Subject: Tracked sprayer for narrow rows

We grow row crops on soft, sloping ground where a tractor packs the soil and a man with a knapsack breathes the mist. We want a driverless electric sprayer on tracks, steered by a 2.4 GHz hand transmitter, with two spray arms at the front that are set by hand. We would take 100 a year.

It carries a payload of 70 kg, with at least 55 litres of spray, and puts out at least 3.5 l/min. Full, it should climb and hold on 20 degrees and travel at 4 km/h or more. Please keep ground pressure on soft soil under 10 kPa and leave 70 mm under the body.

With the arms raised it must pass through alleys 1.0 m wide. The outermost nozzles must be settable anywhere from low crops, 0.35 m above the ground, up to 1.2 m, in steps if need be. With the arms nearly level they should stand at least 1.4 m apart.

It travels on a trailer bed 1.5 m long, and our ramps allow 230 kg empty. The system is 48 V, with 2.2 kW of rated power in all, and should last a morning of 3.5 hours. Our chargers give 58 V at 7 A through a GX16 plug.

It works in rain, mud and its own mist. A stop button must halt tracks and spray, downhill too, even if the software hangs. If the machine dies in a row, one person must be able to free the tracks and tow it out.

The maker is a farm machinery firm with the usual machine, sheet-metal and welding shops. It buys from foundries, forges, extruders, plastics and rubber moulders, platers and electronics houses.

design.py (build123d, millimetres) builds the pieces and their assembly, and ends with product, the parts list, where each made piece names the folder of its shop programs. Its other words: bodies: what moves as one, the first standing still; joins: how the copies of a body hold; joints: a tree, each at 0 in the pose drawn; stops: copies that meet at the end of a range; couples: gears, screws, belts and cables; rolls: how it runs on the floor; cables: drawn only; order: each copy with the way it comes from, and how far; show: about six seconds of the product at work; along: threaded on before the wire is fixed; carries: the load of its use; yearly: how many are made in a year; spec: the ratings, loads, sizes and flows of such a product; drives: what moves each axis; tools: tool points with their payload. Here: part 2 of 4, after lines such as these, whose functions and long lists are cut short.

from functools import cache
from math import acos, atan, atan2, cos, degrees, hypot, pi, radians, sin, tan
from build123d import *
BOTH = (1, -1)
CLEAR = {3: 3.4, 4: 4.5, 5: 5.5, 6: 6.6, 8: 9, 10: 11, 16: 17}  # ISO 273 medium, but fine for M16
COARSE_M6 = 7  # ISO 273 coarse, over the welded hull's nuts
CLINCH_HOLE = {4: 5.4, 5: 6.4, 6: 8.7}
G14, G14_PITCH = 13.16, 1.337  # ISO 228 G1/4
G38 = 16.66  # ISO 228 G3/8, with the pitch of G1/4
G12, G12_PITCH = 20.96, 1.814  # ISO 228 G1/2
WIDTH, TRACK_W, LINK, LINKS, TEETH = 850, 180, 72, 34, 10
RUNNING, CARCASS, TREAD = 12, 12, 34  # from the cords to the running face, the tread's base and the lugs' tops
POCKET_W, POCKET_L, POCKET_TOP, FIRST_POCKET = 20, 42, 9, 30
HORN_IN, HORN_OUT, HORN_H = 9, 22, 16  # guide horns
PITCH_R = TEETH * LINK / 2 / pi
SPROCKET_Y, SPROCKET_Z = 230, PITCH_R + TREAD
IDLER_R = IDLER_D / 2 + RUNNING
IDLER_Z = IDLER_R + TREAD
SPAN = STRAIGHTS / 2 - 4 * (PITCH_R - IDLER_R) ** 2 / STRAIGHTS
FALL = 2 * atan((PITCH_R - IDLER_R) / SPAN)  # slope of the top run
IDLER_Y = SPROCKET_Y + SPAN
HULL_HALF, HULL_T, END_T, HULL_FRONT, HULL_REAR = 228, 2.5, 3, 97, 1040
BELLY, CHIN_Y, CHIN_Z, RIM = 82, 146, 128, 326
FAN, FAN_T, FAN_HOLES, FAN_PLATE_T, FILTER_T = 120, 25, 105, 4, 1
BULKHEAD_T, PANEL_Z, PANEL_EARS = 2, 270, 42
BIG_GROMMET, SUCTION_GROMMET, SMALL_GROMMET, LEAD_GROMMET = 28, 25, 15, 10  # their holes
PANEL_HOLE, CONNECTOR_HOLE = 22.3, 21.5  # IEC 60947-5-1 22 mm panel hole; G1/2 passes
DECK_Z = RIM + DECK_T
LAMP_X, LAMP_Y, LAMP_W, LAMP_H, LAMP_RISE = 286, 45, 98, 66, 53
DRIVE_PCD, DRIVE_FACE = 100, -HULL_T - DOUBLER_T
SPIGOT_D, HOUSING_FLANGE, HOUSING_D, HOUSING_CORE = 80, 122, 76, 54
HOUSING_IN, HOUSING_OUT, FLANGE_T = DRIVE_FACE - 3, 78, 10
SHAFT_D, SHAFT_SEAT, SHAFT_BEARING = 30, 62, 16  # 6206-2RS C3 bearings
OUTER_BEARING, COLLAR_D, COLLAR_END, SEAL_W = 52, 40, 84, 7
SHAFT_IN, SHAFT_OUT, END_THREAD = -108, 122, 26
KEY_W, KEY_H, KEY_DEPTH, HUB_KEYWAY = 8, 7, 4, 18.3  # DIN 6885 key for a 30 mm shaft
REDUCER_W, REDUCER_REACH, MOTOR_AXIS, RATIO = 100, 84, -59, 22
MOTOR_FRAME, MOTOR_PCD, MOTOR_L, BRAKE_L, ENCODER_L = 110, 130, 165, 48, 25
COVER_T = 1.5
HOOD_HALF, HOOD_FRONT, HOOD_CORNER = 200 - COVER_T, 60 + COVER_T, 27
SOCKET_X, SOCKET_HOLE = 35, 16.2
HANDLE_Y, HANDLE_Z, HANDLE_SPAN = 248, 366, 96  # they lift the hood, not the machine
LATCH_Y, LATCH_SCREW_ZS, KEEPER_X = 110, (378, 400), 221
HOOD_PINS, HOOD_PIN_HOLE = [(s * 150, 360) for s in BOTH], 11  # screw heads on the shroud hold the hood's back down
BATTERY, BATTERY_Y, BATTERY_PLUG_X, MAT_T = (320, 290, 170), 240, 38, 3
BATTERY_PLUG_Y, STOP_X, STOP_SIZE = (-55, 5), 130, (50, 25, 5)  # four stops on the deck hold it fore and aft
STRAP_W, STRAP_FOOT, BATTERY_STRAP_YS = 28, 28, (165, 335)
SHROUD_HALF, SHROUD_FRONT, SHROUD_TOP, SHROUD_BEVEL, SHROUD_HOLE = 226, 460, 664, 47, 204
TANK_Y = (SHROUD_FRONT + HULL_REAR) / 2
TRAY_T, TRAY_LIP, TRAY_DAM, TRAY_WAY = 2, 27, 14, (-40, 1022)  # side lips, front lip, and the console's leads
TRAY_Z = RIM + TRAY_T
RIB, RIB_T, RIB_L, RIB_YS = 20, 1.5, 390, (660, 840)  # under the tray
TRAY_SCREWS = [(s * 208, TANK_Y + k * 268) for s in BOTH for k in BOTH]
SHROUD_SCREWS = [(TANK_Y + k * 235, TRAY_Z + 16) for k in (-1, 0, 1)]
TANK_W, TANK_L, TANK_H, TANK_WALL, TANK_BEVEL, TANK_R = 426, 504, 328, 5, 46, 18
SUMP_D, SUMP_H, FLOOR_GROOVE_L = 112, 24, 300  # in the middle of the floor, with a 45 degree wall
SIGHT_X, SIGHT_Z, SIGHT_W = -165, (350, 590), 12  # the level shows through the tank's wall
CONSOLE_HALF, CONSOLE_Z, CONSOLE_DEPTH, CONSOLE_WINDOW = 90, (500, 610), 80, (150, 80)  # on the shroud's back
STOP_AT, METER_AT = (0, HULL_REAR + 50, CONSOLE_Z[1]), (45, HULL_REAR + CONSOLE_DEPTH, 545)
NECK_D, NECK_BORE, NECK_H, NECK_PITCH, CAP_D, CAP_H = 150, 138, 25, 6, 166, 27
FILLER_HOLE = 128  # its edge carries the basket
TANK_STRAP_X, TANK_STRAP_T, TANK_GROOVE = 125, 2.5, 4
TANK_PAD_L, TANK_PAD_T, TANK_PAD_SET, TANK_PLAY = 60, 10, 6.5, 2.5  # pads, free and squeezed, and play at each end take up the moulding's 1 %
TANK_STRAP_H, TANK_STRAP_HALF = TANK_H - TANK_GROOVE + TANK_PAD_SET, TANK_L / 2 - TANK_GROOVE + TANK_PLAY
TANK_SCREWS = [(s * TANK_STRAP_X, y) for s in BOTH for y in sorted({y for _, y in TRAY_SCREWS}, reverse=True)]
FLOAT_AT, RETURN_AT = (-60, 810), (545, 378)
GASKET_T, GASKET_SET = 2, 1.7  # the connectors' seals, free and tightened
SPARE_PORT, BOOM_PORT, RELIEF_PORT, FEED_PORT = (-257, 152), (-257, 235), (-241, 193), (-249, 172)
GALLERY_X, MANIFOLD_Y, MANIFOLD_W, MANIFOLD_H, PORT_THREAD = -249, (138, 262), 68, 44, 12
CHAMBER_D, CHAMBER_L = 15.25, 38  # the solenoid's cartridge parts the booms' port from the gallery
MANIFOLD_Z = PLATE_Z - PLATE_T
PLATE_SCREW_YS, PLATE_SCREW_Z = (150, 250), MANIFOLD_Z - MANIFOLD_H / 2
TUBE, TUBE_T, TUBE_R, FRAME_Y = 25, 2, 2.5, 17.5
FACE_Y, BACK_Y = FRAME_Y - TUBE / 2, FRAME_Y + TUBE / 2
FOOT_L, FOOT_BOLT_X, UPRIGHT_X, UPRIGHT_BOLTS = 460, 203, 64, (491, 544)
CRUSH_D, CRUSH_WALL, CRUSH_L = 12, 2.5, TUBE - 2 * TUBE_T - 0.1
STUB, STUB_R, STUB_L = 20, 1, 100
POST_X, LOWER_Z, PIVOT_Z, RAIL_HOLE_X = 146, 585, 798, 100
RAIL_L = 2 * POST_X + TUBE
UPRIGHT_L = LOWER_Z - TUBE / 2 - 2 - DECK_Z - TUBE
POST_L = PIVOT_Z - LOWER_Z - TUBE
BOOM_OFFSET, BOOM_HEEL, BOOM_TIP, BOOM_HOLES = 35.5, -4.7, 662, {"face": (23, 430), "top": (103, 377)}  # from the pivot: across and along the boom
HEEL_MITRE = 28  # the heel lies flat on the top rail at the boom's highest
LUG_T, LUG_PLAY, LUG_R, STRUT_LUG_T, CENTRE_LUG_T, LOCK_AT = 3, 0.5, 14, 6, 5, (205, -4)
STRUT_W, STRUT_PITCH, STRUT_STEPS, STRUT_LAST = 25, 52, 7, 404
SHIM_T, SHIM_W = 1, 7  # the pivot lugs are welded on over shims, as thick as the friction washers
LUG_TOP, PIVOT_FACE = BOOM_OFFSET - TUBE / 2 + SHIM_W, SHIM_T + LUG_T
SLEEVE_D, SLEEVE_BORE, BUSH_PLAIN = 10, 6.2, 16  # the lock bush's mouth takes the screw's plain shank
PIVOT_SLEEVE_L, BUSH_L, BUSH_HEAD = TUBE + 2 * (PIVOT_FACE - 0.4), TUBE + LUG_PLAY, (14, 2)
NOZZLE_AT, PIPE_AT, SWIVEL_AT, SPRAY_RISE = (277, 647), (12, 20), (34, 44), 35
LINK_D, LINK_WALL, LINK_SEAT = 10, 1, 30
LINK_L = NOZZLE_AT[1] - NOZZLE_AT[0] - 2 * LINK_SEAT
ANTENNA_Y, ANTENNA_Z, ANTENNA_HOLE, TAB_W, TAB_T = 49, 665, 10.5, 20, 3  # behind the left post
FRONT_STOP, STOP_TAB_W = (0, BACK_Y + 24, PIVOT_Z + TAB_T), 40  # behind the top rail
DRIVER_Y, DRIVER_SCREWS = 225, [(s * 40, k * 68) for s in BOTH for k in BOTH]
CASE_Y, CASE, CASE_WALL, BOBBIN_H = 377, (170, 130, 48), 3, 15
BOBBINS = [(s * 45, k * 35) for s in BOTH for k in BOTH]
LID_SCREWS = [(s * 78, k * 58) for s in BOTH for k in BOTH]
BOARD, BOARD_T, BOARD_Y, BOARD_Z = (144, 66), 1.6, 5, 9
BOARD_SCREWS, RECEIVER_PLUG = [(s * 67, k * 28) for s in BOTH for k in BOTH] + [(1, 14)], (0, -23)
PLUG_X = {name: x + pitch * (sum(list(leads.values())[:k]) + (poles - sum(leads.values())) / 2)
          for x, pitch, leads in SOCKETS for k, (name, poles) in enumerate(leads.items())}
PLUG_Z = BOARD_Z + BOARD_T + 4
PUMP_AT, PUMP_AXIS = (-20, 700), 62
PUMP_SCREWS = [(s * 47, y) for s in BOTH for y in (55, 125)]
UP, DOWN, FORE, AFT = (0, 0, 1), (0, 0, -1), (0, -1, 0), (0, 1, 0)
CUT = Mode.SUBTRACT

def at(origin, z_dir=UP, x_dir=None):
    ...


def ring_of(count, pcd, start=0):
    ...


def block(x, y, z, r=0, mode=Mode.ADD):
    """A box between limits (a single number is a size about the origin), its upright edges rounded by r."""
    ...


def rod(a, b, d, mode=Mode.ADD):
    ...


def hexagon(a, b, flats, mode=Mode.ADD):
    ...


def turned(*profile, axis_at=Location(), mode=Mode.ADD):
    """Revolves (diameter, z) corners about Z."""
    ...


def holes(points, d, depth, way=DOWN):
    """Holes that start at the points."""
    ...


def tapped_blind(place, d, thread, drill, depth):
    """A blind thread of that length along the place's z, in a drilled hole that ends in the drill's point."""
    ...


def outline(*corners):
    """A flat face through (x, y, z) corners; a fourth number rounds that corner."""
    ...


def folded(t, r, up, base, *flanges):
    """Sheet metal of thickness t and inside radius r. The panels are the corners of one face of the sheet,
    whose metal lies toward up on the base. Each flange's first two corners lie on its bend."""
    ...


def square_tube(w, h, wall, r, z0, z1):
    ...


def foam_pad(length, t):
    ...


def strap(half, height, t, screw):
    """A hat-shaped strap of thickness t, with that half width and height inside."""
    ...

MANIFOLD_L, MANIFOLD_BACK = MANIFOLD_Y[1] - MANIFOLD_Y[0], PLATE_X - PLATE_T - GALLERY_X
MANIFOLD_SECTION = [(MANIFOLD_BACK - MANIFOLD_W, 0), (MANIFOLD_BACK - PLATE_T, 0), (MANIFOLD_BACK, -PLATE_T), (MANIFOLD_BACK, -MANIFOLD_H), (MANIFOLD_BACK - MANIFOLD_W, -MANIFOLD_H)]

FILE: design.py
MANIFOLD_SCREWS, MANIFOLD_THREAD = [(MANIFOLD_BACK, y - MANIFOLD_Y[0], PLATE_SCREW_Z - MANIFOLD_Z) for y in PLATE_SCREW_YS], 15
PORT_DRILL, PORT_DEPTH, GALLERY_DEPTH = 11.8, MANIFOLD_H / 2 + 2, MANIFOLD_L - 10
# each G1/4 port: its mouth on the block, its way in, and the depth that is drilled
GAUGE_PORT = ((MANIFOLD_BACK - MANIFOLD_W, RELIEF_PORT[1] - MANIFOLD_Y[0], -MANIFOLD_H / 2), (1, 0, 0), MANIFOLD_W - MANIFOLD_BACK - 3)
PORTS = [((x - GALLERY_X, y - MANIFOLD_Y[0], 0), DOWN, PORT_DEPTH) for x, y in (SPARE_PORT, BOOM_PORT, RELIEF_PORT)] + [
    ((FEED_PORT[0] - GALLERY_X, FEED_PORT[1] - MANIFOLD_Y[0], -MANIFOLD_H), UP, PORT_DEPTH - 2), GAUGE_PORT]
GALLERY_MOUTH = (0, MANIFOLD_L, -MANIFOLD_H / 2)


def make_manifold():  # feed, relief valve and gauge share the gallery, ahead of the solenoid
    with BuildPart() as p:
        extrude(outline(*[(x, 0, z) for x, z in MANIFOLD_SECTION]), MANIFOLD_L, dir=AFT)
        tapped_blind(at(GALLERY_MOUTH, FORE), G38, PORT_THREAD, CHAMBER_D, CHAMBER_L)
        tapped_blind(at(GALLERY_MOUTH, FORE), G38, PORT_THREAD, PORT_DRILL, GALLERY_DEPTH)
        for mouth, way, depth in PORTS:
            tapped_blind(at(mouth, way), G14, PORT_THREAD, PORT_DRILL, depth)
        for mouth in MANIFOLD_SCREWS:
            tapped_blind(at(mouth, (-1, 0, 0)), 5, MANIFOLD_THREAD, 4.2, MANIFOLD_THREAD + 3)
    return p.part


# ---------------------------------------------------------------- tank and shroud
def make_tank_tray():  # bedded on sealant; its front lip sends what is spilt to the rear and to the pump bay's drains
    x, y0, y1 = SHROUD_HALF - COVER_T, SHROUD_FRONT + COVER_T, HULL_REAR
    a, b, notch = y0 + 32, y1 - 32, x - 3 * TRAY_T
    side = lambda s: [(s * x, y0), (s * x, a - 4), (s * notch, a - 4), (s * notch, a), (s * x, a), (s * x, b), (s * notch, b), (s * notch, b + 4), (s * x, b + 4), (s * x, y1)]
    lips = [[(s * x, a, RIM), (s * x, b, RIM), (s * x, b, TRAY_Z + TRAY_LIP, 5), (s * x, a, TRAY_Z + TRAY_LIP, 5)] for s in BOTH]
    lips += [[(-x, y0, RIM), (x, y0, RIM), (x, y0, TRAY_Z + TRAY_DAM, 5), (-x, y0, TRAY_Z + TRAY_DAM, 5)]]
    with BuildPart() as p:
        folded(TRAY_T, TRAY_T, UP, [(*c, RIM) for c in side(1) + side(-1)[::-1]], *lips)
        holes([(*c, TRAY_Z) for c in TRAY_SCREWS], COARSE_M6, TRAY_T)
        holes([(*c, TRAY_Z) for c in TANK_SCREWS], CLINCH_HOLE[6], TRAY_T)
        holes([(0, TANK_Y, TRAY_Z)], SUMP_D + 12, TRAY_T)
        holes([(*TRAY_WAY, TRAY_Z)], SMALL_GROMMET, TRAY_T)
        holes([(*FLOAT_AT, TRAY_Z)], 26, TRAY_T)
        holes([(-x, y, z) for y, z in SHROUD_SCREWS], CLINCH_HOLE[5], 2 * x, (1, 0, 0))
    return p.part


def make_tray_rib():
    with BuildPart() as p:
        square_tube(RIB, RIB, RIB_T, TUBE_R, -RIB_L / 2, RIB_L / 2)
    return p.part


def shroud_section(inset):
    """The shroud's corners from its left foot over the top, that far inside its skin."""
    x, z, bevel = SHROUD_HALF - inset, SHROUD_TOP - inset, SHROUD_BEVEL - inset * (1 - tan(pi / 8))
    return [(x, TRAY_Z), (x, z - bevel), (x - bevel, z), (bevel - x, z), (-x, z - bevel), (-x, TRAY_Z)]


def make_shroud():
    edges = [[(x, y, z) for y in (SHROUD_FRONT + COVER_T, HULL_REAR - COVER_T)] for x, z in shroud_section(COVER_T)]
    with BuildPart() as p:
        folded(COVER_T, COVER_T, UP, *[edges[a] + edges[b][::-1] for a, b in ((2, 3), (2, 1), (1, 0), (3, 4), (4, 5))])
        holes([(0, TANK_Y, SHROUD_TOP)], SHROUD_HOLE, COVER_T)
        holes([(-SHROUD_HALF, y, z) for y, z in SHROUD_SCREWS], CLEAR[5], 2 * SHROUD_HALF, (1, 0, 0))
        with BuildSketch(Plane.YZ.offset(-SHROUD_HALF)):  # passes over the return fitting
            with Locations((RETURN_AT[0], TRAY_Z)):
                SlotCenterToCenter(2 * (RETURN_AT[1] - TRAY_Z), 26, rotation=90)
        extrude(amount=COVER_T, mode=CUT)
    return p.part


def shroud_face():
    return outline(*[(x, z, 0, 2 * COVER_T) if z > TRAY_Z else (x, z, 0) for x, z in shroud_section(0)])


def make_shroud_end():
    with BuildPart() as p:
        extrude(shroud_face(), COVER_T, dir=UP)
        holes([(*c, 0) for c in HOOD_PINS], CLINCH_HOLE[6], COVER_T, UP)
    return p.part


def make_shroud_back():
    with BuildPart() as p:
        extrude(shroud_face(), COVER_T, dir=UP)
        with BuildSketch():
            with Locations((0, sum(CONSOLE_Z) / 2)):
                RectangleRounded(*CONSOLE_WINDOW, 8)
            with Locations((SIGHT_X, sum(SIGHT_Z) / 2)):
                SlotOverall(SIGHT_Z[1] - SIGHT_Z[0], SIGHT_W, rotation=90)
            with Locations([(s * 80, TRAY_Z) for s in BOTH]):  # the tray drains here
                RectangleRounded(30, 12, 3)
        extrude(amount=COVER_T, mode=CUT)
    return p.part


def make_console():  # carries the stop button and the battery meter
    x, y, (low, high), gap = CONSOLE_HALF, HULL_REAR + CONSOLE_DEPTH, CONSOLE_Z, COVER_T + 0.6
    ends = [[(-x, y, z), (x, y, z), (x, HULL_REAR, z), (-x, HULL_REAR, z)] for z in CONSOLE_Z]
    sides = [[(s * x, y, low + gap), (s * x, y, high - gap), (s * x, HULL_REAR, high - gap), (s * x, HULL_REAR, low + gap)] for s in BOTH]
    with BuildPart() as p:
        folded(COVER_T, COVER_T, FORE, [(-x, y, low), (x, y, low), (x, y, high), (-x, y, high)], *ends, *sides)
        holes([STOP_AT], PANEL_HOLE, COVER_T)
        holes([METER_AT], PANEL_HOLE, COVER_T, FORE)
    return p.part


def tank_body(wall):
    """The tank's skin, or the room that far inside it. Grooves stiffen its faces and seat the straps."""
    x, y, top, bevel = TANK_W / 2 - wall, TANK_L / 2 - wall, TANK_H - wall, TANK_BEVEL - wall * (1 - tan(pi / 8))
    deep, wide, flare = TANK_GROOVE, STRAP_W / 2 + 2 + wall * tan(atan(0.5) / 2), 2
    with BuildPart() as p:
        with BuildSketch(Plane.XZ):
            Polygon((-x, wall), (x, wall), (x, top - bevel), (x - bevel, top), (bevel - x, top), (-x, top - bevel), align=None)
        extrude(amount=y, both=True)
        fillet(p.edges(), TANK_R - wall)
        groove = lambda c, face, k: [(c - wide - 2 * (deep + flare), face + k * flare), (c - wide, face - k * deep), (c + wide, face - k * deep), (c + wide + 2 * (deep + flare), face + k * flare)]
        for s in BOTH:
            extrude(outline(*[(u, -y - 1, v) for u, v in groove(s * TANK_STRAP_X, top, 1)]), 2 * y + 2, dir=AFT, mode=CUT)
            rims = [Wire.make_rect(2 * (wide + run), FLOOR_GROOVE_L + 2 * (wide + run), Plane((s * TANK_STRAP_X, 0, z))) for run, z in ((2 * (deep + flare), wall - flare), (0, wall + deep))]
            add(Solid.make_loft(rims, ruled=True), mode=CUT)  # it stops short, so that all the floor drains to the sump
            for k in BOTH:
                extrude(outline(*[(u, v, -1) for u, v in groove(s * TANK_STRAP_X, k * y, k)]), TANK_H + 2, dir=UP, mode=CUT)
                extrude(outline(*[(v, u, -1) for u, v in groove(k * 90, s * x, s)]), TANK_H + 2, dir=UP, mode=CUT)
        mouth = SUMP_D - 2 * wall * tan(pi / 8)
        turned((0, wall), (mouth, wall), (mouth - 2 * SUMP_H, wall - SUMP_H), (0, wall - SUMP_H))
    return p.part


# the ports: mouth, way in and drill
TANK_PORTS = [((0, 0, -SUMP_H), UP, CONNECTOR_HOLE), ((FLOAT_AT[0], FLOAT_AT[1] - TANK_Y, 0), UP, 10.5),
              ((-TANK_W / 2, RETURN_AT[0] - TANK_Y, RETURN_AT[1] - TRAY_Z), (1, 0, 0), CONNECTOR_HOLE)]


def make_tank():
    skin, room = tank_body(0), tank_body(TANK_WALL)
    with BuildPart() as p:
        add(skin)
        add(room, mode=CUT)
        holes([(0, 0, TANK_H)], FILLER_HOLE, TANK_WALL + 1)
        for mouth, way, d in TANK_PORTS:
            holes([mouth], d, TANK_WALL + 1, way)
    return p.part


def make_tank_strap():
    return strap(TANK_STRAP_HALF, TANK_STRAP_H, TANK_STRAP_T, TANK_SCREWS[0][1] - TANK_Y)


def make_tank_pad():
    return foam_pad(TANK_PAD_L, TANK_PAD_T)


# ---------------------------------------------------------------- boom frame and booms: tubes run along z, their front faces -y
# each hole: its place along the tube, its size, and whether it runs through the "face", the "back" wall, the "top" wall, or "both" top and bottom
DRAIN = (8, 3, "back")  # also the vent for welding
FOOT_HOLES = [(s * FOOT_BOLT_X, CLEAR[6], "both") for s in BOTH] + [(0, 5, "top")]
UPRIGHT_HOLES = [(z - DECK_Z - TUBE, CLEAR[6], "face") for z in UPRIGHT_BOLTS] + [DRAIN]
STUB_HOLES = [(0, -STUB / 2, z - LOWER_Z + TUBE / 2 + STUB_L) for z in UPRIGHT_BOLTS]
LOWER_RAIL_HOLES = [(s * POST_X, SLEEVE_D, "face") for s in BOTH]
TOP_RAIL_HOLES = LOWER_RAIL_HOLES + [(s * RAIL_HOLE_X, 6, "face") for s in BOTH] + [(0, 5, "top")]
BOOM_TUBE_HOLES = [(z, d, how) for how, d in (("face", 6), ("top", 5)) for z in BOOM_HOLES[how]]


def hole_line(z, how):
    """Mouth, way and depth of a hole in a square tube."""
    return {"face": ((0, -TUBE / 2, z), AFT, TUBE), "back": ((0, TUBE / 2, z), FORE, TUBE_T + 1),
            "top": ((TUBE / 2, 0, z), (-1, 0, 0), TUBE_T + 1), "both": ((TUBE / 2, 0, z), (-1, 0, 0), TUBE)}[how]


def drilled_tube(z0, z1, drilled):
    with BuildPart() as p:
        square_tube(TUBE, TUBE, TUBE_T, TUBE_R, z0, z1)
        for z, d, how in drilled:
            mouth, way, depth = hole_line(z, how)
            holes([mouth], d, depth, way)
    return p.part


def make_foot_bar():
    return drilled_tube(-FOOT_L / 2, FOOT_L / 2, FOOT_HOLES)


def make_crush_sleeve():
    with BuildPart() as p:
        with BuildSketch():
            Circle(CRUSH_D / 2)
            Circle(CRUSH_D / 2 - CRUSH_WALL, mode=CUT)
        extrude(amount=CRUSH_L)
    return p.part


def make_upright():
    return drilled_tube(0, UPRIGHT_L, UPRIGHT_HOLES)


def make_stub():  # goes into the upright, whose screws draw it against the front wall
    with BuildPart() as p:
        block(STUB, STUB, (0, STUB_L), STUB_R)
        holes(STUB_HOLES, 6, STUB, AFT)  # M6
    return p.part


def make_lower_rail():
    return drilled_tube(-RAIL_L / 2, RAIL_L / 2, LOWER_RAIL_HOLES)


def make_top_rail():
    return drilled_tube(-RAIL_L / 2, RAIL_L / 2, TOP_RAIL_HOLES)


def make_post():
    return drilled_tube(0, POST_L, [DRAIN])


def make_boom():
    tube = drilled_tube(BOOM_HEEL - 10, BOOM_TIP, BOOM_TUBE_HOLES)
    with BuildPart() as p:
        add(tube)
        split(bisect_by=Plane((0, 0, BOOM_HEEL), z_dir=(tan(radians(HEEL_MITRE)), 0, 1)))
    return p.part


def make_centre_lug():
    with BuildPart() as p:
        extrude(outline((-10, 0, 0), (10, 0, 0), (10, 38, 0, 8), (-10, 38, 0, 8)), CENTRE_LUG_T / 2, both=True)
        holes([(0, 27, CENTRE_LUG_T / 2)], CLEAR[6], CENTRE_LUG_T)
    return p.part


def make_antenna_tab():
    with BuildPart() as p:
        with BuildSketch():
            Circle(TAB_W / 2)
            Rectangle(TAB_W, ANTENNA_Y - BACK_Y, align=(Align.CENTER, Align.MAX))
            Circle(ANTENNA_HOLE / 2, mode=CUT)
        extrude(amount=TAB_T)
    return p.part


def make_stop_tab():  # carries the front stop button
    with BuildPart() as p:
        with BuildSketch():
            Circle(STOP_TAB_W / 2)
            Rectangle(STOP_TAB_W, FRONT_STOP[1] - BACK_Y, align=(Align.CENTER, Align.MAX))
            Circle(PANEL_HOLE / 2, mode=CUT)
        extrude(amount=TAB_T)
    return p.part


def make_pivot_lug():
    with BuildPart() as p:
        with BuildSketch():
            Circle(LUG_R)
            Polygon((-LUG_R, 0), (LUG_R, 0), (LUG_R + 4, LUG_TOP), (-LUG_R, LUG_TOP), align=None)
            Circle(SLEEVE_D / 2 + 0.15, mode=CUT)
        extrude(amount=LUG_T / 2, both=True)
    return p.part


def make_lug_shim():
    with BuildPart() as p:
        with BuildSketch(), Locations((0, LUG_TOP - SHIM_W / 2)):
            Rectangle(2 * LUG_R, SHIM_W)
        extrude(amount=SHIM_T / 2, both=True)
    return p.part


def make_strut_lug():
    top = BOOM_OFFSET - TUBE / 2 - LOCK_AT[1]
    with BuildPart() as p:
        with BuildSketch():
            Circle(12)
            Polygon((-12, 0), (12, 0), (18, top), (-18, top), align=None)
            Circle(3, mode=CUT)  # M6
        extrude(amount=STRUT_LUG_T / 2, both=True)
    return p.part


def make_strut():
    with BuildPart() as p:
        with BuildSketch():
            with Locations((STRUT_LAST / 2, 0)):
                SlotCenterToCenter(STRUT_LAST, STRUT_W)
            with Locations([(k * STRUT_PITCH, 0) for k in range(STRUT_STEPS + 1)] + [(STRUT_LAST, 0)]):
                Circle(CLEAR[6] / 2, mode=CUT)
        extrude(amount=LUG_T / 2, both=True)
    return p.part


SLEEVE_FIT, BUSH_FIT = SLEEVE_D + 0.04, SLEEVE_D - 0.1  # the sleeve is pressed into its rail; the bush slips in and is welded
SLEEVE_OUTSIDE = [(SLEEVE_FIT - 0.6, 0), (SLEEVE_FIT, 0.5), (SLEEVE_FIT, PIVOT_SLEEVE_L)]
BUSH_OUTSIDE = [(BUSH_HEAD[0], -BUSH_HEAD[1]), (BUSH_HEAD[0], 0), (BUSH_FIT, 0), (BUSH_FIT, BUSH_L - 0.5), (BUSH_FIT - 0.6, BUSH_L)]


def make_pivot_sleeve():
    with BuildPart() as p:
        turned((SLEEVE_BORE, 0), *SLEEVE_OUTSIDE, (SLEEVE_BORE, PIVOT_SLEEVE_L))
    return p.part


def make_lock_bush():  # tapped M6: the strut's foot screw is locked in it by a nut
    with BuildPart() as p:
        turned((6, -BUSH_HEAD[1]), *BUSH_OUTSIDE, (SLEEVE_BORE, BUSH_L), (SLEEVE_BORE, BUSH_L - BUSH_PLAIN), (6, BUSH_L - BUSH_PLAIN))
    return p.part


def make_link_tube():
    with BuildPart() as p:
        with BuildSketch():
            Circle(LINK_D / 2)
            Circle(LINK_D / 2 - LINK_WALL, mode=CUT)
        extrude(amount=LINK_L / 2, both=True)
    return p.part


def make_control_board():
    with BuildPart() as p:
        with BuildSketch():
            Rectangle(*BOARD)
            with Locations(BOARD_SCREWS):
                Circle(1.6, mode=CUT)
        extrude(amount=BOARD_T)
    return p.part


# ---------------------------------------------------------------- bought: the track
def on_track(s):
    """The place s along the cords, from where they leave the sprocket's top: y runs with them, z outward."""
    s %= LINKS * LINK
    wrap = IDLER_R * (pi - FALL)
    if s < SPAN:
        y, z, r, turn, on = SPROCKET_Y, SPROCKET_Z, PITCH_R, FALL, s
    elif s < 2 * SPAN + wrap:
        y, z, r, turn, on = IDLER_Y, IDLER_Z, IDLER_R, min(pi, FALL + (s - SPAN) / IDLER_R), max(0, s - SPAN - wrap)
    else:
        y, z, r, turn, on = SPROCKET_Y, SPROCKET_Z, PITCH_R, pi + (s - 2 * SPAN - wrap) / PITCH_R, 0
    return Pos(0, y, z) * Rot(-degrees(turn), 0, 0) * Pos(0, on, r)


def make_track():
    half = [(50, -RUNNING), (TRACK_W / 2, -1), (TRACK_W / 2, CARCASS - 2), (TRACK_W / 2 - 4, CARCASS)]
    section = outline(*[(x, 0, z) for x, z in half + [(-x, z) for x, z in reversed(half)]])
    top, base = [(24, 22), (78, 22), (78, 6), (42, -22), (24, -22)], [(17, 29), (89, 29), (89, 4), (44, -31), (17, -31)]
    wedge = lambda low, high: Solid.make_loft([Wire.make_polygon(low), Wire.make_polygon(high)], ruled=True)
    lug = {k: wedge([(k * x, y, 5) for x, y in base], [(k * x, y, TREAD) for x, y in top]) for k in BOTH}
    pad = lambda k, y, z: [(k * HORN_IN, -y, z), (k * HORN_OUT, -y, z), (k * HORN_OUT, y, z), (k * HORN_IN, y, z)]
    horn = {k: wedge(pad(k, 14, 2 - RUNNING), pad(k, 6, -RUNNING - HORN_H)) for k in BOTH}
    with BuildPart() as pocket:  # a tooth's pocket, with the crossed slit that lets mud out
        block(POCKET_W, POCKET_L, (-RUNNING - 6, POCKET_TOP))
        with Locations([Pos(0, 0, CARCASS) * Rot(0, 0, k * 35) for k in BOTH]):
            Box(4, 32, 8)
    pockets = [FIRST_POCKET + k * LINK for k in range(LINKS)]
    with BuildPart() as p:
        wrap = IDLER_R * (pi - FALL)
        extrude(on_track(0) * section, SPAN, dir=(0, cos(FALL), -sin(FALL)))
        revolve(on_track(SPAN) * section, Axis((0, IDLER_Y, IDLER_Z), (-1, 0, 0)), 180 - degrees(FALL))
        extrude(on_track(SPAN + wrap) * section, SPAN, dir=FORE)
        revolve(on_track(0) * section, Axis((0, SPROCKET_Y, SPROCKET_Z), (1, 0, 0)), 180 + degrees(FALL))
        add([on_track(s + 2 - k * LINK / 4) * lug[k] for s in pockets for k in BOTH] + [on_track(s + LINK / 2) * horn[k] for s in pockets for k in BOTH])
        add([on_track(s) * pocket.part.solid() for s in pockets], mode=CUT)
        split(bisect_by=Plane.XY)  # the lugs flatten on the ground
    return p.part


# ---------------------------------------------------------------- bought: standard parts
CAP_HEAD = {4: (7, 3), 5: (8.5, 4), 6: (10, 5), 8: (13, 6), 10: (16, 8)}
BUTTON_HEAD = {3: (5.6, 2.4, 2), 4: (7.6, 2.2, 2.5), 5: (9.5, 2.75, 3), 6: (10.5, 3.3, 4)}
FLATS = {6: 10, 8: 13, 10: 16, 16: 24}


@cache
def cap_screw(d, length):
    head, key = CAP_HEAD[d]
    with BuildPart() as p:
        turned((0, -length), (d - 1, -length), (d, 0.5 - length), (d, 0), (head, 0), (head, 0.9 * d), (head - 0.2 * d, d), (0, d))
        hexagon((0, 0, 0.45 * d), (0, 0, d), key, mode=CUT)
    return p.part


@cache
def button_screw(d, length):
    head, high, key = BUTTON_HEAD[d]
    with BuildPart() as p:
        turned((0, -length), (d - 1, -length), (d, 0.5 - length), (d, 0), (head, 0), (head, 0.15 * high), (0.85 * head, 0.55 * high), (0.55 * head, high), (0, high))
        hexagon((0, 0, 0.35 * high), (0, 0, high), key, mode=CUT)
    return p.part


def make_lock_screw():
    with BuildPart() as p:
        add(cap_screw(6, 12))
        turned((6, 0), (13.5, 0), (13.5, 1.2), (6, 2.2))  # serrated underneath
    return p.part


@cache
def hex_bolt(d, length):
    with BuildPart() as p:
        turned((0, -length), (d - 1.2, -length), (d, 0.6 - length), (d, 0), (0, 0))
        hexagon((0, 0, 0), (0, 0, {8: 5.3, 10: 6.4, 16: 10}[d]), FLATS[d])
    return p.part


@cache
def nut(d, high, flats=None, insert=0):
    with BuildPart() as p:
        hexagon((0, 0, 0), (0, 0, high), flats or FLATS[d])
        if insert:
            turned((0, high), (0.94 * FLATS[d], high), (0.8 * FLATS[d], high + insert), (0, high + insert))
        holes([(0, 0, 0)], d, high + insert, UP)
    return p.part


@cache
def ring(bore, d, high):
    with BuildPart() as p:
        turned((bore, 0), (d, 0), (d, high), (bore, high))
    return p.part


@cache
def clinch_nut(d):
    body, high = {4: (7.9, 2), 5: (8.7, 2), 6: (11, 4)}[d]
    with BuildPart() as p:
        turned((d, -0.9), (CLINCH_HOLE[d], -0.9), (CLINCH_HOLE[d], 0), (body, 0), (body, high), (d, high))
    return p.part


def make_wing_nut():
    with BuildPart() as p:
        turned((0, 0), (10, 0), (8, 6.5), (0, 6.5))
        for s in BOTH:
            extrude(outline((s * 4, 0, 2.3), (s * 10, 0, 6.5), (s * 12.5, 0, 11.5), (s * 8.5, 0, 13), (s * 3.5, 0, 6.5)), 1, both=True)
        holes([(0, 0, 0)], 5, 6.5, UP)
    return p.part


@cache
def grommet(bore, hole, wall):
    lip = hole + (3 if hole > LEAD_GROMMET else 2)
    with BuildPart() as p:
        turned((bore, -2), (lip, -2), (lip, 0), (hole, 0), (hole, wall), (lip, wall), (lip, wall + 2), (bore, wall + 2))
    return p.part


def parallel_key(length):
    with BuildPart() as p:
        with BuildSketch(Plane.YZ.offset(SHAFT_D / 2 - KEY_DEPTH)):
            SlotOverall(length, KEY_W, rotation=90)
        extrude(amount=KEY_H)
    return p.part


# ---------------------------------------------------------------- bought: gear motor
MOTOR_SCREWS = ring_of(4, MOTOR_PCD, 45)
MOTOR_PLUGS = {"power": (146, 18), "brake": (178, 10), "encoder": (226, 10)}  # place along the motor and size
LEVER_AT, LEVER_REACH = 204, 94  # the brake's hand release


def make_reducer():
    """Origin on the output flange; the motor stands on +x."""
    with BuildPart() as p:
        rod((0, 0, -REDUCER_W), (0, 0, 0), 118)
        block((0, REDUCER_REACH - 12), 104, (4 - REDUCER_W, -6))
        block((REDUCER_REACH - 12, REDUCER_REACH), MOTOR_FRAME, (MOTOR_AXIS - MOTOR_FRAME / 2, MOTOR_AXIS + MOTOR_FRAME / 2))
        holes([(0, 0, 0)], COLLAR_D + 0.4, REDUCER_W)
        holes([(0, 0, 0)], SPIGOT_D, 4)
        holes([(x, y, 0) for x, y in ring_of(4, DRIVE_PCD, 45)], 8, 18)
        holes([(REDUCER_REACH, 0, MOTOR_AXIS)], 34.4, REDUCER_REACH, (-1, 0, 0))
        holes([(REDUCER_REACH, 0, MOTOR_AXIS)], 95, 4, (-1, 0, 0))
        holes([(REDUCER_REACH, y, MOTOR_AXIS + z) for y, z in MOTOR_SCREWS], 8, 17, (-1, 0, 0))
    return p.part


def make_reducer_output():
    with BuildPart() as p:
        turned((SHAFT_D, SHAFT_IN - 2), (COLLAR_D, SHAFT_IN - 2), (COLLAR_D, HOUSING_IN), (SHAFT_D, HOUSING_IN))
        block((0, HUB_KEYWAY), KEY_W, (SHAFT_IN - 2, HOUSING_IN), mode=CUT)
    return p.part


def make_reducer_input():
    """Origin on the motor's flange, like the motor's parts."""
    with BuildPart() as p:
        turned((0, COLLAR_D / 2 + 1 - REDUCER_REACH), (34, COLLAR_D / 2 + 1 - REDUCER_REACH), (34, -6), (19, -6), (19, -42), (0, -42))
        block((0, 12.3), 6, (-42, -6), mode=CUT)
    return p.part


def make_motor():
    with BuildPart() as p:
        block(MOTOR_FRAME, MOTOR_FRAME, (0, 12), 6)
        with BuildSketch(Plane.XY.offset(12)) as s:
            Rectangle(MOTOR_FRAME, MOTOR_FRAME)
            chamfer(s.vertices(), 32)
        extrude(amount=MOTOR_L - 12)
        rod((0, 0, -3.5), (0, 0, 0), 95)
        z, d = MOTOR_PLUGS["power"]
        rod((0, 0, z), (MOTOR_FRAME / 2 + 10, 0, z), d)
        holes([(0, 0, -4)], 19.2, MOTOR_L + 4, UP)
        holes([(x, y, 0) for x, y in MOTOR_SCREWS], CLEAR[8], 12, UP)
    return p.part


def make_motor_shaft():
    with BuildPart() as p:
        turned((0, -40), (18, -40), (19, -39.5), (19, MOTOR_L + BRAKE_L + 12), (0, MOTOR_L + BRAKE_L + 12))
        block((0, 12), 6, (-38, -8))  # DIN 6885 key 6 x 6
    return p.part


def make_motor_brake():
    with BuildPart() as p:
        turned((19.2, MOTOR_L), (100, MOTOR_L), (100, MOTOR_L + BRAKE_L - 4), (92, MOTOR_L + BRAKE_L), (19.2, MOTOR_L + BRAKE_L))
        z, d = MOTOR_PLUGS["brake"]
        rod((40, 0, z), (MOTOR_FRAME / 2 + 3, 0, z), d)
        block((40, LEVER_REACH), 12, (LEVER_AT - 2, LEVER_AT + 2), 2)
    return p.part


def make_motor_encoder():
    start = MOTOR_L + BRAKE_L
    with BuildPart() as p:
        turned((19.2, start), (80, start), (80, start + ENCODER_L - 3), (74, start + ENCODER_L), (0, start + ENCODER_L), (0, start + 12.2), (19.2, start + 12.2))
        z, d = MOTOR_PLUGS["encoder"]
        rod((30, 0, z), (50, 0, z), d)
    return p.part

# ---------------------------------------------------------------- bought: electrics
def make_fan():
    with BuildPart() as p:
        block(FAN, FAN, (0, FAN_T), 6)
        holes([(0, 0, 0)], FAN - 5, FAN_T, UP)
        holes([(x, y, 0) for x, y in ring_of(4, FAN_HOLES * 2**0.5, 45)], CLEAR[4], FAN_T, UP)
        rod((0, 0, 3), (0, 0, FAN_T), 42)
        block(FAN - 2, 5, (FAN_T - 3, FAN_T))
        block(5, FAN - 2, (FAN_T - 3, FAN_T))
        with Locations([Rot(0, 0, k * 360 / 7) * Pos(37, 0, 11) * Rot(35, 0, 0) for k in range(7)]):
            Box(36, 24, 1.5)
    return p.part


def make_fan_filter():
    with BuildPart() as p:
        with BuildSketch():
            RectangleRounded(FAN, FAN, 6)
            with GridLocations(FAN_HOLES, FAN_HOLES, 2, 2):
                Circle(CLEAR[4] / 2, mode=CUT)
            with GridLocations(49, 8, 2, 14):
                Rectangle(47, 6.5, mode=CUT)
        extrude(amount=FILTER_T)
    return p.part


def make_driver_sink():
    with BuildPart() as p:
        block(120, 150, (0, 4))
        for s in BOTH:
            block((s * 56, s * 60), 150, (0, 46))
            with Locations((s * 67, 0, 25)), GridLocations(0, 14, 1, 11):
                Box(16, 3, 42)
        holes([(x, y, 4) for x, y in DRIVER_SCREWS], CLEAR[5], 4)
    return p.part


DRIVER_POWER = {"right motor": -40, "minus": -13, "plus": 13, "left motor": 40}
DRIVER_SIGNAL = {"right encoder": -45, "right brake": -27, "safety": -9, "control": 9, "left brake": 27, "left encoder": 45}
DRIVER_PLUGS_Z = 42


def make_driver_board():
    """Potted under its cover; the plugs are sealed and coded."""
    with BuildPart() as p:
        block(110, 118, (4, DRIVER_PLUGS_Z - 10), 4)
        for plugs, y, d in ((DRIVER_POWER, 47, 18), (DRIVER_SIGNAL, -51, 11)):
            for x in plugs.values():
                rod((x, y, 4), (x, y, DRIVER_PLUGS_Z), d)
    return p.part


def panel_ears(width):
    block(width, 2 * PANEL_EARS + 12, (0, 3), 4)
    holes([(0, k * PANEL_EARS, 3) for k in BOTH], CLEAR[4], 3)


def make_converter():
    with BuildPart() as p:
        panel_ears(40)
        block(74, 64, (0, 26), 3)
        with Locations((0, 0, 29)), GridLocations(10, 0, 7, 1):
            Box(3, 30, 6)
        for k in BOTH:
            block(50, (k * 18, k * 30), (26, 34))
    return p.part


def make_fuse_box():
    with BuildPart() as p:
        panel_ears(30)
        block(54, 68, (0, 24), 3)
        block((-24, 0), 26, (24, 46), 2)  # pump relay
        with Locations((14, 0, 30)), GridLocations(0, 8, 1, 4):
            Box(19, 5, 12)
    return p.part


def make_contactor():
    with BuildPart() as p:
        panel_ears(24)
        rod((0, 0, 0), (0, 0, 52), 54)
        block(44, 22, (52, 66), 5)  # the studs' sealed cover
    return p.part


def make_main_fuse():
    with BuildPart() as p:
        panel_ears(24)
        block(30, 68, (0, 20), 3)
        block(16, 22, (20, 27))
        for k in BOTH:
            rod((0, k * 22, 20), (0, k * 22, 30), 12)
    return p.part


ENTRY, ANTENNA_LEAD = (132, 22, PLUG_Z + 4), (60, PLUG_Z + 10)  # the cable entry's width, height and middle


def make_control_case():
    x, y, z = CASE
    with BuildPart() as p:
        block(x, y, (0, z), 7)
        block(x - 2 * CASE_WALL, y - 2 * CASE_WALL, (CASE_WALL, z), 4, mode=CUT)
        for u, v in LID_SCREWS:
            rod((u, v, 0), (u, v, z), 11)
        for u, v in BOARD_SCREWS:
            rod((u, v + BOARD_Y, 0), (u, v + BOARD_Y, BOARD_Z), 7)
        holes([(u, v, z) for u, v in LID_SCREWS], 4, 12)
        holes([(u, v + BOARD_Y, BOARD_Z) for u, v in BOARD_SCREWS], 3, 7)
        holes([(u, v, CASE_WALL) for u, v in BOBBINS], CLEAR[5], CASE_WALL)
        block(ENTRY[0], (y / 2 - CASE_WALL, y / 2), (ENTRY[2] - ENTRY[1] / 2, ENTRY[2] + ENTRY[1] / 2), mode=CUT)
    return p.part


def make_control_lid():
    with BuildPart() as p:
        block(*CASE[:2], (0, 4), 7)
        holes([(u, v, 4) for u, v in LID_SCREWS], CLEAR[4], 4)
    return p.part


def make_cable_entry():
    w, h, z = ENTRY
    y = CASE[1] / 2
    with BuildPart() as p:
        block(w, (y - CASE_WALL, y), (z - h / 2, z + h / 2))
        block(w + 6, (y, y + 4), (z - h / 2 - 3, z + h / 2 + 3))
        block(w + 1.2, (y - CASE_WALL - 2, y - CASE_WALL), (z - h / 2 - 0.6, z + h / 2 + 0.6))  # barb
        holes([(x, y + 4, PLUG_Z) for x in PLUG_X.values()], 4, 6 + CASE_WALL, FORE)
        holes([(ANTENNA_LEAD[0], y + 4, ANTENNA_LEAD[1])], 4, 6 + CASE_WALL, FORE)
    return p.part


def make_bobbin():
    with BuildPart() as p:
        turned((0, -8), (5, -8), (5, 0), (15, 0), (15, BOBBIN_H), (5, BOBBIN_H), (5, BOBBIN_H - 7), (0, BOBBIN_H - 7))
    return p.part


def make_receiver():
    with BuildPart() as p:
        block(46, 16, (0, 24), 2)
    return p.part


def panel_unit(front, thread, back):
    """A unit in a panel: its (diameter, z) outline outside, its threaded neck, and its body behind."""
    with BuildPart() as p:
        turned((0, -back), (thread - 2, -back), (thread - 2, -14), (thread, -14), (thread, 0), *front)
    return p.part


def make_stop_switch():
    return panel_unit([(30, 0), (30, 8), (16.2, 8), (16.2, -4), (0, -4)], 22, 46)


def make_stop_button():
    with BuildPart() as p:
        turned((0, 0), (16, 0), (16, 12), (40, 12), (40, 18), (32, 24), (0, 27))
    return p.part


def make_isolator():
    body = panel_unit([(52, 0), (52, 8), (26, 12), (26, 22), (0, 22)], 22, 44)
    with BuildPart() as p:
        add(body)
        block(46, 10, (14, 34), 3)
    return p.part


def make_meter():
    return panel_unit([(48, 0), (48, 8), (42, 8), (42, 7), (0, 7)], 22, 24)


def make_brake_release():
    body = panel_unit([(32, 0), (32, 6), (10, 6), (10, 36), (0, 36)], 22, 60)
    with BuildPart() as p:
        add(body)
        rod((-32, 0, 36), (32, 0, 36), 14)
    return p.part


def make_release_adjuster():
    with BuildPart() as p:
        hexagon((0, 0, 0), (0, 0, 6), FLATS[8])
        turned((0, -10), (8, -10), (8, 0), (9, 0), (9, 14), (0, 14))
        holes([(0, 0, 14)], 5, 24)
    return p.part


def make_antenna():
    with BuildPart() as p:
        turned((0, -12), (10, -12), (10, 0), (15, 0), (15, 12), (10, 18), (8, 102), (5, 105), (0, 105))
    return p.part


def make_battery():
    x, y, z = BATTERY
    with BuildPart() as p:
        block(x, y, (0, z))
        fillet(p.edges().group_by(Axis.Z)[-1] + p.edges().filter_by(Axis.Z), 4)
        block((BATTERY_PLUG_X - 30, BATTERY_PLUG_X + 30), BATTERY_PLUG_Y, (z, z + 34), 4)  # keyed 120 A plug
        for s in BOTH:  # recessed grips
            block((s * (x / 2 - 25), s * (x / 2 + 10)), 100, (z - 55, z - 22), 8, mode=CUT)
        rod((SOCKET_X, -y / 2, 100), (SOCKET_X, -y / 2 - 4, 100), 14)  # charging lead
    return p.part


# ---------------------------------------------------------------- bought: lamps and hood fittings
def lamp_section(grow):
    y, z = -32 - grow, LAMP_H / 2 + grow
    half = [(y, z - 11), (y + 6, z), (y + 26, z), (y + 46 + grow, z - 9), (y + 58 + 2 * grow, z - 22)]
    return half + [(u, -v) for u, v in reversed(half)]


LAMP_WINDOW, LAMP_STUD, LAMP_GLAND = (72, 40), 18, 4
LAMP_SCREWS = [(s * 25, -29, LAMP_RISE + k * 27) for s in BOTH for k in BOTH]
LAMP_END_SCREWS = {s: [(s * LAMP_W / 2, y, LAMP_RISE + k * 27) for y in (-23, -7) for k in BOTH] for s in BOTH}


def make_lamp():
    """Finned body between two end caps, on its foot."""
    with BuildPart() as p:
        extrude(outline(*[(0, y, LAMP_RISE + z) for y, z in lamp_section(0)]), LAMP_W / 2 - 9, both=True)
        for s in BOTH:
            extrude(outline(*[(s * (LAMP_W / 2 - 9), y, LAMP_RISE + z, 4) for y, z in lamp_section(1.5)]), 9, dir=(s, 0, 0))
        for k, y, z in ((k, y, z) for k in BOTH for y, z in ((-16, 29), (-9, 28), (-2, 22), (5, 18), (12, 13), (19, 6))):
            block(LAMP_W - 18, (y, y + 3.5), (LAMP_RISE + k * z, LAMP_RISE + k * LAMP_H / 2), mode=CUT)
        block(40, (-15, 15), (0, LAMP_RISE - 10), 5)
        block(LAMP_WINDOW[0], (-34, -16), (LAMP_RISE - LAMP_WINDOW[1] / 2, LAMP_RISE + LAMP_WINDOW[1] / 2), mode=CUT)
        rims = [Wire.make_rect(LAMP_WINDOW[0] + more, LAMP_WINDOW[1] + more, Plane((0, y, LAMP_RISE), x_dir=(1, 0, 0), z_dir=FORE)) for more, y in ((0, -30), (7, -33.5))]
        add(Solid.make_loft(rims, ruled=True), mode=CUT)  # the bezel's bevel
        for s in BOTH:  # gland and blanking plug
            hexagon((s * LAMP_W / 2, 0, LAMP_RISE), (s * (LAMP_W / 2 + LAMP_GLAND), 0, LAMP_RISE), 10)
        rod((0, 0, 0), (0, 0, -LAMP_STUD), 8)
        holes(LAMP_SCREWS, 5.6, 5, FORE)
        holes(LAMP_SCREWS, 3, 8, AFT)
        for s in BOTH:
            holes(LAMP_END_SCREWS[s], 3, 8, (-s, 0, 0))
    return p.part


def make_lamp_reflector():
    w, h = LAMP_WINDOW
    with BuildPart() as p:
        block(w, (-28, -16), (LAMP_RISE - h / 2, LAMP_RISE + h / 2))
        for x, z in ((x, z) for x in (-23, 0, 23) for z in (-10, 10)):
            turned((0, -9), (6, -9), (19, 0), (0, 0), axis_at=at((x, -28, LAMP_RISE + z), FORE), mode=CUT)
            block((x - 1.8, x + 1.8), (-20.5, -19), (LAMP_RISE + z - 1.8, LAMP_RISE + z + 1.8))  # the LED
        with Locations([Pos(s * 11.5, -28, LAMP_RISE) * Rot(0, 45, 0) for s in BOTH]):  # diamonds between the cups
            Box(6, 4, 6, mode=CUT)
    return p.part


def make_lamp_lens():
    w, h = LAMP_WINDOW
    with BuildPart() as p:
        block(w, (-30, -28), (LAMP_RISE - h / 2, LAMP_RISE + h / 2))
    return p.part


def make_handle():
    """Bow along x, standing on z = 0; M5 in both feet."""
    x = HANDLE_SPAN / 2
    with BuildPart() as p:
        with BuildLine():
            FilletPolyline((-x, 0, 0), (-x, 0, 25), (x, 0, 25), (x, 0, 0), radius=12)
        with BuildSketch(), Locations((-x, 0)):
            Circle(4.5)
        sweep()
        holes([(s * x, 0, 0) for s in BOTH], 5, 10, UP)
    return p.part


def make_latch():
    """Toggle latch, closed: z stands off the hood, y is the height above the deck."""
    low, high = LATCH_SCREW_ZS[0] - DECK_Z - 8, LATCH_SCREW_ZS[1] - DECK_Z + 8
    with BuildPart() as p:
        block(18, (low, high), (0, 7), 2)
        extrude(outline((-8, low - 6, 7), (-8, high + 6, 7), (-8, high + 14, 13), (-8, high + 12, 14), (-8, high, 11), (-8, low, 13)), 16, dir=(1, 0, 0))
        for s in BOTH:
            rod((s * 8.7, low + 6, 8), (s * 8.7, 12, 8), 2.6)
        rod((-10.5, 12, 8), (10.5, 12, 8), 3)
        holes([(0, z - DECK_Z, 0) for z in LATCH_SCREW_ZS], 4, 6.5, UP)
    return p.part


def make_latch_keeper():
    with BuildPart() as p:
        block(13, (0, 2.5), (9.5, 26))
        block(13, (0, 16), (9.5, 12))
        block(13, (13.5, 16), (4, 12))
        holes([(0, 0, KEEPER_X - HOOD_HALF - COVER_T)], CLEAR[4], 2.5, AFT)
    return p.part


def make_charge_socket():
    with BuildPart() as p:
        turned((0, -9), (16, -9), (16, 0), (20, 0), (20, 2), (16, 2), (16, 5), (19, 5), (19, 12), (16, 14), (0, 14))
    return p.part


def make_hose_clip():
    with BuildPart() as p:
        block(12, (-7, 12), (0, 1), 2)
        rod((-6, 15, 6.5), (6, 15, 6.5), 13)
        holes([(-6, 15, 6.5)], 10.4, 12, (1, 0, 0))
        holes([(0, 0, 0)], CLEAR[6], 1, UP)
    return p.part


# ---------------------------------------------------------------- bought: tank fittings, pump and valves
def make_filler_cap():
    """A raised ring round a sunk middle, and six pointed ribs."""
    with BuildPart() as p:
        turned((NECK_D, 0), (CAP_D, 0), (CAP_D, CAP_H - 9), (CAP_D - 2, CAP_H - 6.5), (CAP_D - 9, CAP_H - 4.5), (CAP_D - 11, CAP_H - 1), (CAP_D - 15, CAP_H),
               (108, CAP_H), (102, CAP_H - 3), (96, CAP_H - 18), (0, CAP_H - 18), (0, CAP_H - 21), (101, CAP_H - 21), (108, CAP_H - 5), (NECK_D, CAP_H - 5))
        with BuildSketch(), PolarLocations(CAP_D / 2, 6):
            Polygon((-6, -7), (5, -1), (5, 1), (-6, 7), align=None)
        extrude(amount=CAP_H - 4)
    return p.part


def make_basket():
    body, rim = FILLER_HOLE - 2, NECK_BORE - 2
    with BuildPart() as p:
        turned((0, -150), (100, -150), (body, -8), (body, 0), (rim, 0), (rim, 2), (body - 3, 2), (body - 3, -8), (97, -148.5), (0, -148.5))
        with Locations((0, 0, -149)), GridLocations(16, 0, 5, 1):
            Box(6, 60, 4, mode=CUT)
    return p.part


CONNECTOR_L, VALVE_L, BRANCH_L = 25, 62, 32


def make_tank_connector():
    """Its flange lies on a seal inside the tank; z = 0 is the tank's skin, +z outward."""
    face = -TANK_WALL - GASKET_SET
    with BuildPart() as p:
        turned((14, face - 4), (36, face - 4), (36, face), (G12, face), (G12, CONNECTOR_L), (14, CONNECTOR_L))
    return p.part


WALL_TAIL = END_T + 34


def make_wall_connector():
    """z = 0 is the rear plate's outside; the hose is clamped inside."""
    with BuildPart() as p:
        hexagon((0, 0, -END_T - 8), (0, 0, -END_T), 27)
        hexagon((0, 0, -WALL_TAIL), (0, 0, 16 - WALL_TAIL), 24)
        turned((0, -WALL_TAIL), (15, -WALL_TAIL), (15, -END_T), (G12, -END_T), (G12, CONNECTOR_L), (0, CONNECTOR_L))
        holes([(0, 0, -WALL_TAIL)], 12, WALL_TAIL + CONNECTOR_L, UP)
    return p.part


def make_float_switch():
    with BuildPart() as p:
        turned((0, -62), (14, -62), (14, -58), (8, -58), (8, -48), (22, -48), (22, -26), (8, -26), (8, -8), (20, -8), (20, -TANK_WALL), (10, -TANK_WALL), (10, 12), (0, 12))
    return p.part


def make_ball_valve():
    """Three ways, set to spray: the lever's other places shut the tank, or drain it through the branch on +y."""
    middle = VALVE_L / 2
    with BuildPart() as p:
        hexagon((0, 0, 0), (0, 0, 13), 27)
        rod((0, 0, 13), (0, 0, VALVE_L - 13), 31)
        hexagon((0, 0, VALVE_L - 13), (0, 0, VALVE_L), 27)
        rod((0, 0, middle), (0, BRANCH_L, middle), 27)
        rod((0, 0, middle), (26, 0, middle), 10)  # the stem stands square to all three ports
        block((26, 30), 12, (middle - 6, middle + 55))  # lever
        holes([(0, 0, 0)], 14, VALVE_L, UP)
        holes([(0, 0, 0)], G12, 13, UP)
        holes([(0, 0, VALVE_L)], G12, 13)
        holes([(0, BRANCH_L, middle)], G12, 13, FORE)
    return p.part


def make_strainer():
    with BuildPart() as p:
        turned((0, -11), (G12, -11), (G12, 0), (34, 0), (34, 34), (56, 36), (56, 50), (48, 50), (44, 96), (0, 100))
        rod((0, 0, 20), (0, 50, 20), 15)
        hexagon((0, 34, 20), (0, 50, 20), 24)  # clamps the hose
        holes([(0, 0, -11)], 12, 38, UP)
        holes([(0, 50, 20)], 10, 50, FORE)
    return p.part


def make_return_elbow():
    """Female toward -z, male toward +y."""
    with BuildPart() as p:
        rod((0, 0, 0), (0, 0, 24), 27)
        with Locations((0, 0, 24)):
            Sphere(13.4)
        rod((0, 0, 24), (0, 18, 24), 25)
        rod((0, 18, 24), (0, 36, 24), G12)
        holes([(0, 0, 0)], G12, 13, UP)
        holes([(0, 0, 0)], 13, 28, UP)
        holes([(0, 36, 24)], 12, 36, FORE)
    return p.part


def make_check_valve():
    with BuildPart() as p:
        hexagon((0, 0, 0), (0, 0, 13), 26)
        turned((0, 13), (27, 13), (27, 24), (30, 25), (30, 28), (27, 29), (27, 35), (30, 36), (30, 39), (27, 40), (27, 49), (0, 49))
        hexagon((0, 0, 49), (0, 0, 62), 26)
        holes([(0, 0, 0)], 13, 62, UP)
        holes([(0, 0, 0)], G12, 13, UP)
        holes([(0, 0, 62)], G12, 13)
    return p.part


def make_hose_tail():
    with BuildPart() as p:
        hexagon((0, 0, 0), (0, 0, 9), 24)
        turned((0, -11), (G12, -11), (G12, 0), (20, 0), (20, 9), (14, 9), (14, 34), (0, 34))
        rod((0, 0, 12), (0, 0, 22), 24)  # crimped ferrule
        holes([(0, 0, -11)], 10, 45, UP)
    return p.part


def make_pump_motor():
    with BuildPart() as p:
        rod((0, 36, PUMP_AXIS), (0, 158, PUMP_AXIS), 80)
        block(50, (45, 135), (10, 30))
    return p.part


def make_pump_feet():
    with BuildPart() as p:
        for y in sorted({y for _, y in PUMP_SCREWS}):
            block(114, (y - 10, y + 10), (0, 10), 8)
        block(40, (50, 130), (4, 10))
        holes([(x, y, 10) for x, y in PUMP_SCREWS], CLEAR[5], 10)
    return p.part


PUMP_PORT_Z, PUMP_PORT_X = PUMP_AXIS + 20, 66


def make_pump_head():
    with BuildPart() as p:
        with BuildSketch(Plane.XZ.offset(-16)), Locations((0, PUMP_AXIS)):
            RectangleRounded(96, 96, 10)
        extrude(amount=26)
        turned((0, 0), (92, 0), (80, 20), (0, 20), axis_at=at((0, 16, PUMP_AXIS), AFT))
        block(44, (-38, -10), (PUMP_AXIS - 6, PUMP_AXIS + 36), 5)  # pressure switch
        rod((-PUMP_PORT_X, 0, PUMP_PORT_Z), (PUMP_PORT_X, 0, PUMP_PORT_Z), G12)
        holes([(-PUMP_PORT_X, 0, PUMP_PORT_Z)], 12, 2 * PUMP_PORT_X, (1, 0, 0))
    return p.part


def make_suction_elbow():
    with BuildPart() as p:
        hexagon((0, 0, 0), (0, 0, 14), 28)
        rod((0, 0, 14), (0, 0, 39), 20)
        rod((0, 0, 29), (36, 0, 29), 15)
        hexagon((20, 0, 29), (36, 0, 29), 24)  # clamps the hose
        holes([(0, 0, 0)], G12, 13, UP)
        holes([(0, 0, 0)], 12, 34, UP)
        holes([(36, 0, 29)], 10, 36, (-1, 0, 0))
    return p.part


def make_pump_elbow():
    with BuildPart() as p:
        hexagon((0, 0, 0), (0, 0, 14), 28)
        rod((0, 0, 14), (0, 0, 39), 20)
        rod((0, 0, 29), (-28, 0, 29), 16)  # push-in outlet
        holes([(0, 0, 0)], G12, 13, UP)
        holes([(0, 0, 0)], 12, 34, UP)
        holes([(-28, 0, 29)], 8, 28, (1, 0, 0))
    return p.part


COIL_PLUG = (0, 21, 30)


def make_solenoid_valve():
    """A cartridge, open: its nose seals in the gallery, and its cross hole feeds the booms' port."""
    nose, cross = -CHAMBER_L - 6, BOOM_PORT[1] - MANIFOLD_Y[1]
    with BuildPart() as p:
        hexagon((0, 0, 0), (0, 0, 8), 22)
        turned((0, nose), (PORT_DRILL - 1, nose), (PORT_DRILL, nose + 0.5), (PORT_DRILL, -CHAMBER_L), (11, -CHAMBER_L), (11, -10), (G38, -10), (G38, 0),
               (13, 0), (13, 10), (30, 10), (30, 48), (0, 48))
        rod((0, 0, COIL_PLUG[2]), COIL_PLUG, 12)
        holes([(0, 0, nose)], 7, cross - nose + 4, UP)
        holes([(-6, 0, cross)], 7, 12, (1, 0, 0))
    return p.part


def make_gauge():
    with BuildPart() as p:
        hexagon((0, 0, 0), (0, 0, 5), 17)
        turned((0, -10), (G14, -10), (G14, 5), (40, 5), (40, 24), (36, 24), (36, 22), (0, 22))
    return p.part


def make_push_fitting():
    """G1/4 male; the sealing ring under its hexagon bears at z = 0."""
    with BuildPart() as p:
        hexagon((0, 0, 0), (0, 0, 7), 17)
        turned((0, -10), (G14, -10), (G14, 0), (16, 0), (16, 16), (0, 16))
        holes([(0, 0, -10)], 7, 26, UP)
        holes([(0, 0, 16)], 10.2, 14)
    return p.part


def make_y_fitting():
    with BuildPart() as p:
        hexagon((0, 0, 0), (0, 0, 7), 17)
        turned((0, -10), (G14, -10), (G14, 0), (16, 0), (16, 10), (0, 10))
        block(16, 33, (10, 24), 7.5)
        holes([(0, 0, -10)], 7, 26, UP)
        holes([(0, k * 8.5, 24) for k in BOTH], 10.2, 11)
    return p.part


RELIEF_OUT = (36, 27)  # the return tail's end and height


def make_relief_valve():
    with BuildPart() as p:
        hexagon((0, 0, 0), (0, 0, 9), 22)
        turned((0, -10), (G14, -10), (G14, 0), (20, 0), (20, 14), (25, 16), (25, 38), (21, 40), (21, 46), (0, 46))
        rod((0, 0, RELIEF_OUT[1]), (0, RELIEF_OUT[0], RELIEF_OUT[1]), 14)
        rod((0, RELIEF_OUT[0] - 14, RELIEF_OUT[1]), (0, RELIEF_OUT[0], RELIEF_OUT[1]), 23)  # clamps the hose
        holes([(0, 0, -10)], 7, 42, UP)
        holes([(0, RELIEF_OUT[0], RELIEF_OUT[1])], 9, RELIEF_OUT[0], FORE)
    return p.part


def fluted_cap(d, high):
    with BuildPart() as p:
        turned((0, 0), (d, 0), (d, high - 2), (d - 4, high), (0, high))
        with Locations((0, 0, high)), PolarLocations(d / 2 + 1, 10):
            Cylinder(2.6, 1.3 * high, mode=CUT)
    return p.part


# ---------------------------------------------------------------- bought: nozzles; x runs along the boom, y across it, z forward from its face
EAR, CAP_AT, PIPE_END = 16, 44, 22
SWIVEL_RANGE = [-15, 80]  # the jet turns from 50 degrees up to 45 down
SWIVEL = Pos(0, *SWIVEL_AT) * Rot(-SPRAY_RISE, 0, 0)


def make_nozzle_body():
    y, z = PIPE_AT
    with BuildPart() as p:
        with BuildSketch():
            SlotCenterToCenter(2 * EAR, 17, rotation=90)
        extrude(amount=6)
        block(16, (-4, 18), (6, z), 4)
        rod((0, -4, z), (0, CAP_AT, z), 19)
        rod((-13, y, z), (13, y, z), 16)
        rod((0, y + 2, z), (0, *SWIVEL_AT), 16)
        rod((-PIPE_END, y, z), (PIPE_END, y, z), G14)
        with Locations(SWIVEL):
            Cylinder(11, 19, rotation=(0, 90, 0))
            Cylinder(8.05, 12.1, rotation=(0, 90, 0), mode=CUT)
        for angle, (low, high) in zip(SWIVEL_RANGE, ((0, 4.5), (-4.5, 0))):  # the slot's ends stop the neck
            extrude(SWIVEL * Rot(angle, 0, 0) * outline((0, low, 0), (0, high, 0), (0, high, 14), (0, low, 14)), 6.05, both=True, mode=CUT)
        fan = [(0, -20 * sin(radians(a)), 20 * cos(radians(a))) for a in (SWIVEL_RANGE[0], sum(SWIVEL_RANGE) / 2, SWIVEL_RANGE[1])]
        extrude(SWIVEL * outline((0, 0, 0), *fan), 6.05, both=True, mode=CUT)
        holes([(-PIPE_END, y, z)], 7, 2 * PIPE_END, (1, 0, 0))
        rod((0, y, z), (0, *SWIVEL_AT), 4, mode=CUT)
        holes([(0, EAR, 0)], 5, 6, UP)
        holes([(0, -EAR, 0)], CLEAR[5], 6, UP)
        holes([(0, -EAR, 6)], 12, 1)
    return p.part


def make_nozzle_head():
    with BuildPart() as p:
        Cylinder(8, 12, rotation=(0, 90, 0))
        turned((0, 0), (9, 0), (9, 12), (19, 12), (19, 18), (22, 18), (22, 26), (19, 28), (13, 28), (13, 24), (0, 24))
        holes([(0, 0, -8)], 4, 32, UP)
    return p.part


def make_nozzle_tip():
    with BuildPart() as p:
        turned((1.2, 24), (13, 24), (13, 29), (11, 33), (1.2, 33))
        block(14, 2, (30, 33), mode=CUT)  # the slit that flattens the fan
    return p.part


def make_nozzle_clamp():
    with BuildPart() as p:
        with BuildSketch():
            SlotCenterToCenter(2 * EAR, 15, rotation=90)
            for y, d in ((EAR, CLEAR[5]), (-EAR, 5)):
                with Locations((0, y)):
                    Circle(d / 2, mode=CUT)
        extrude(amount=5)
    return p.part


PUSH_L = 30
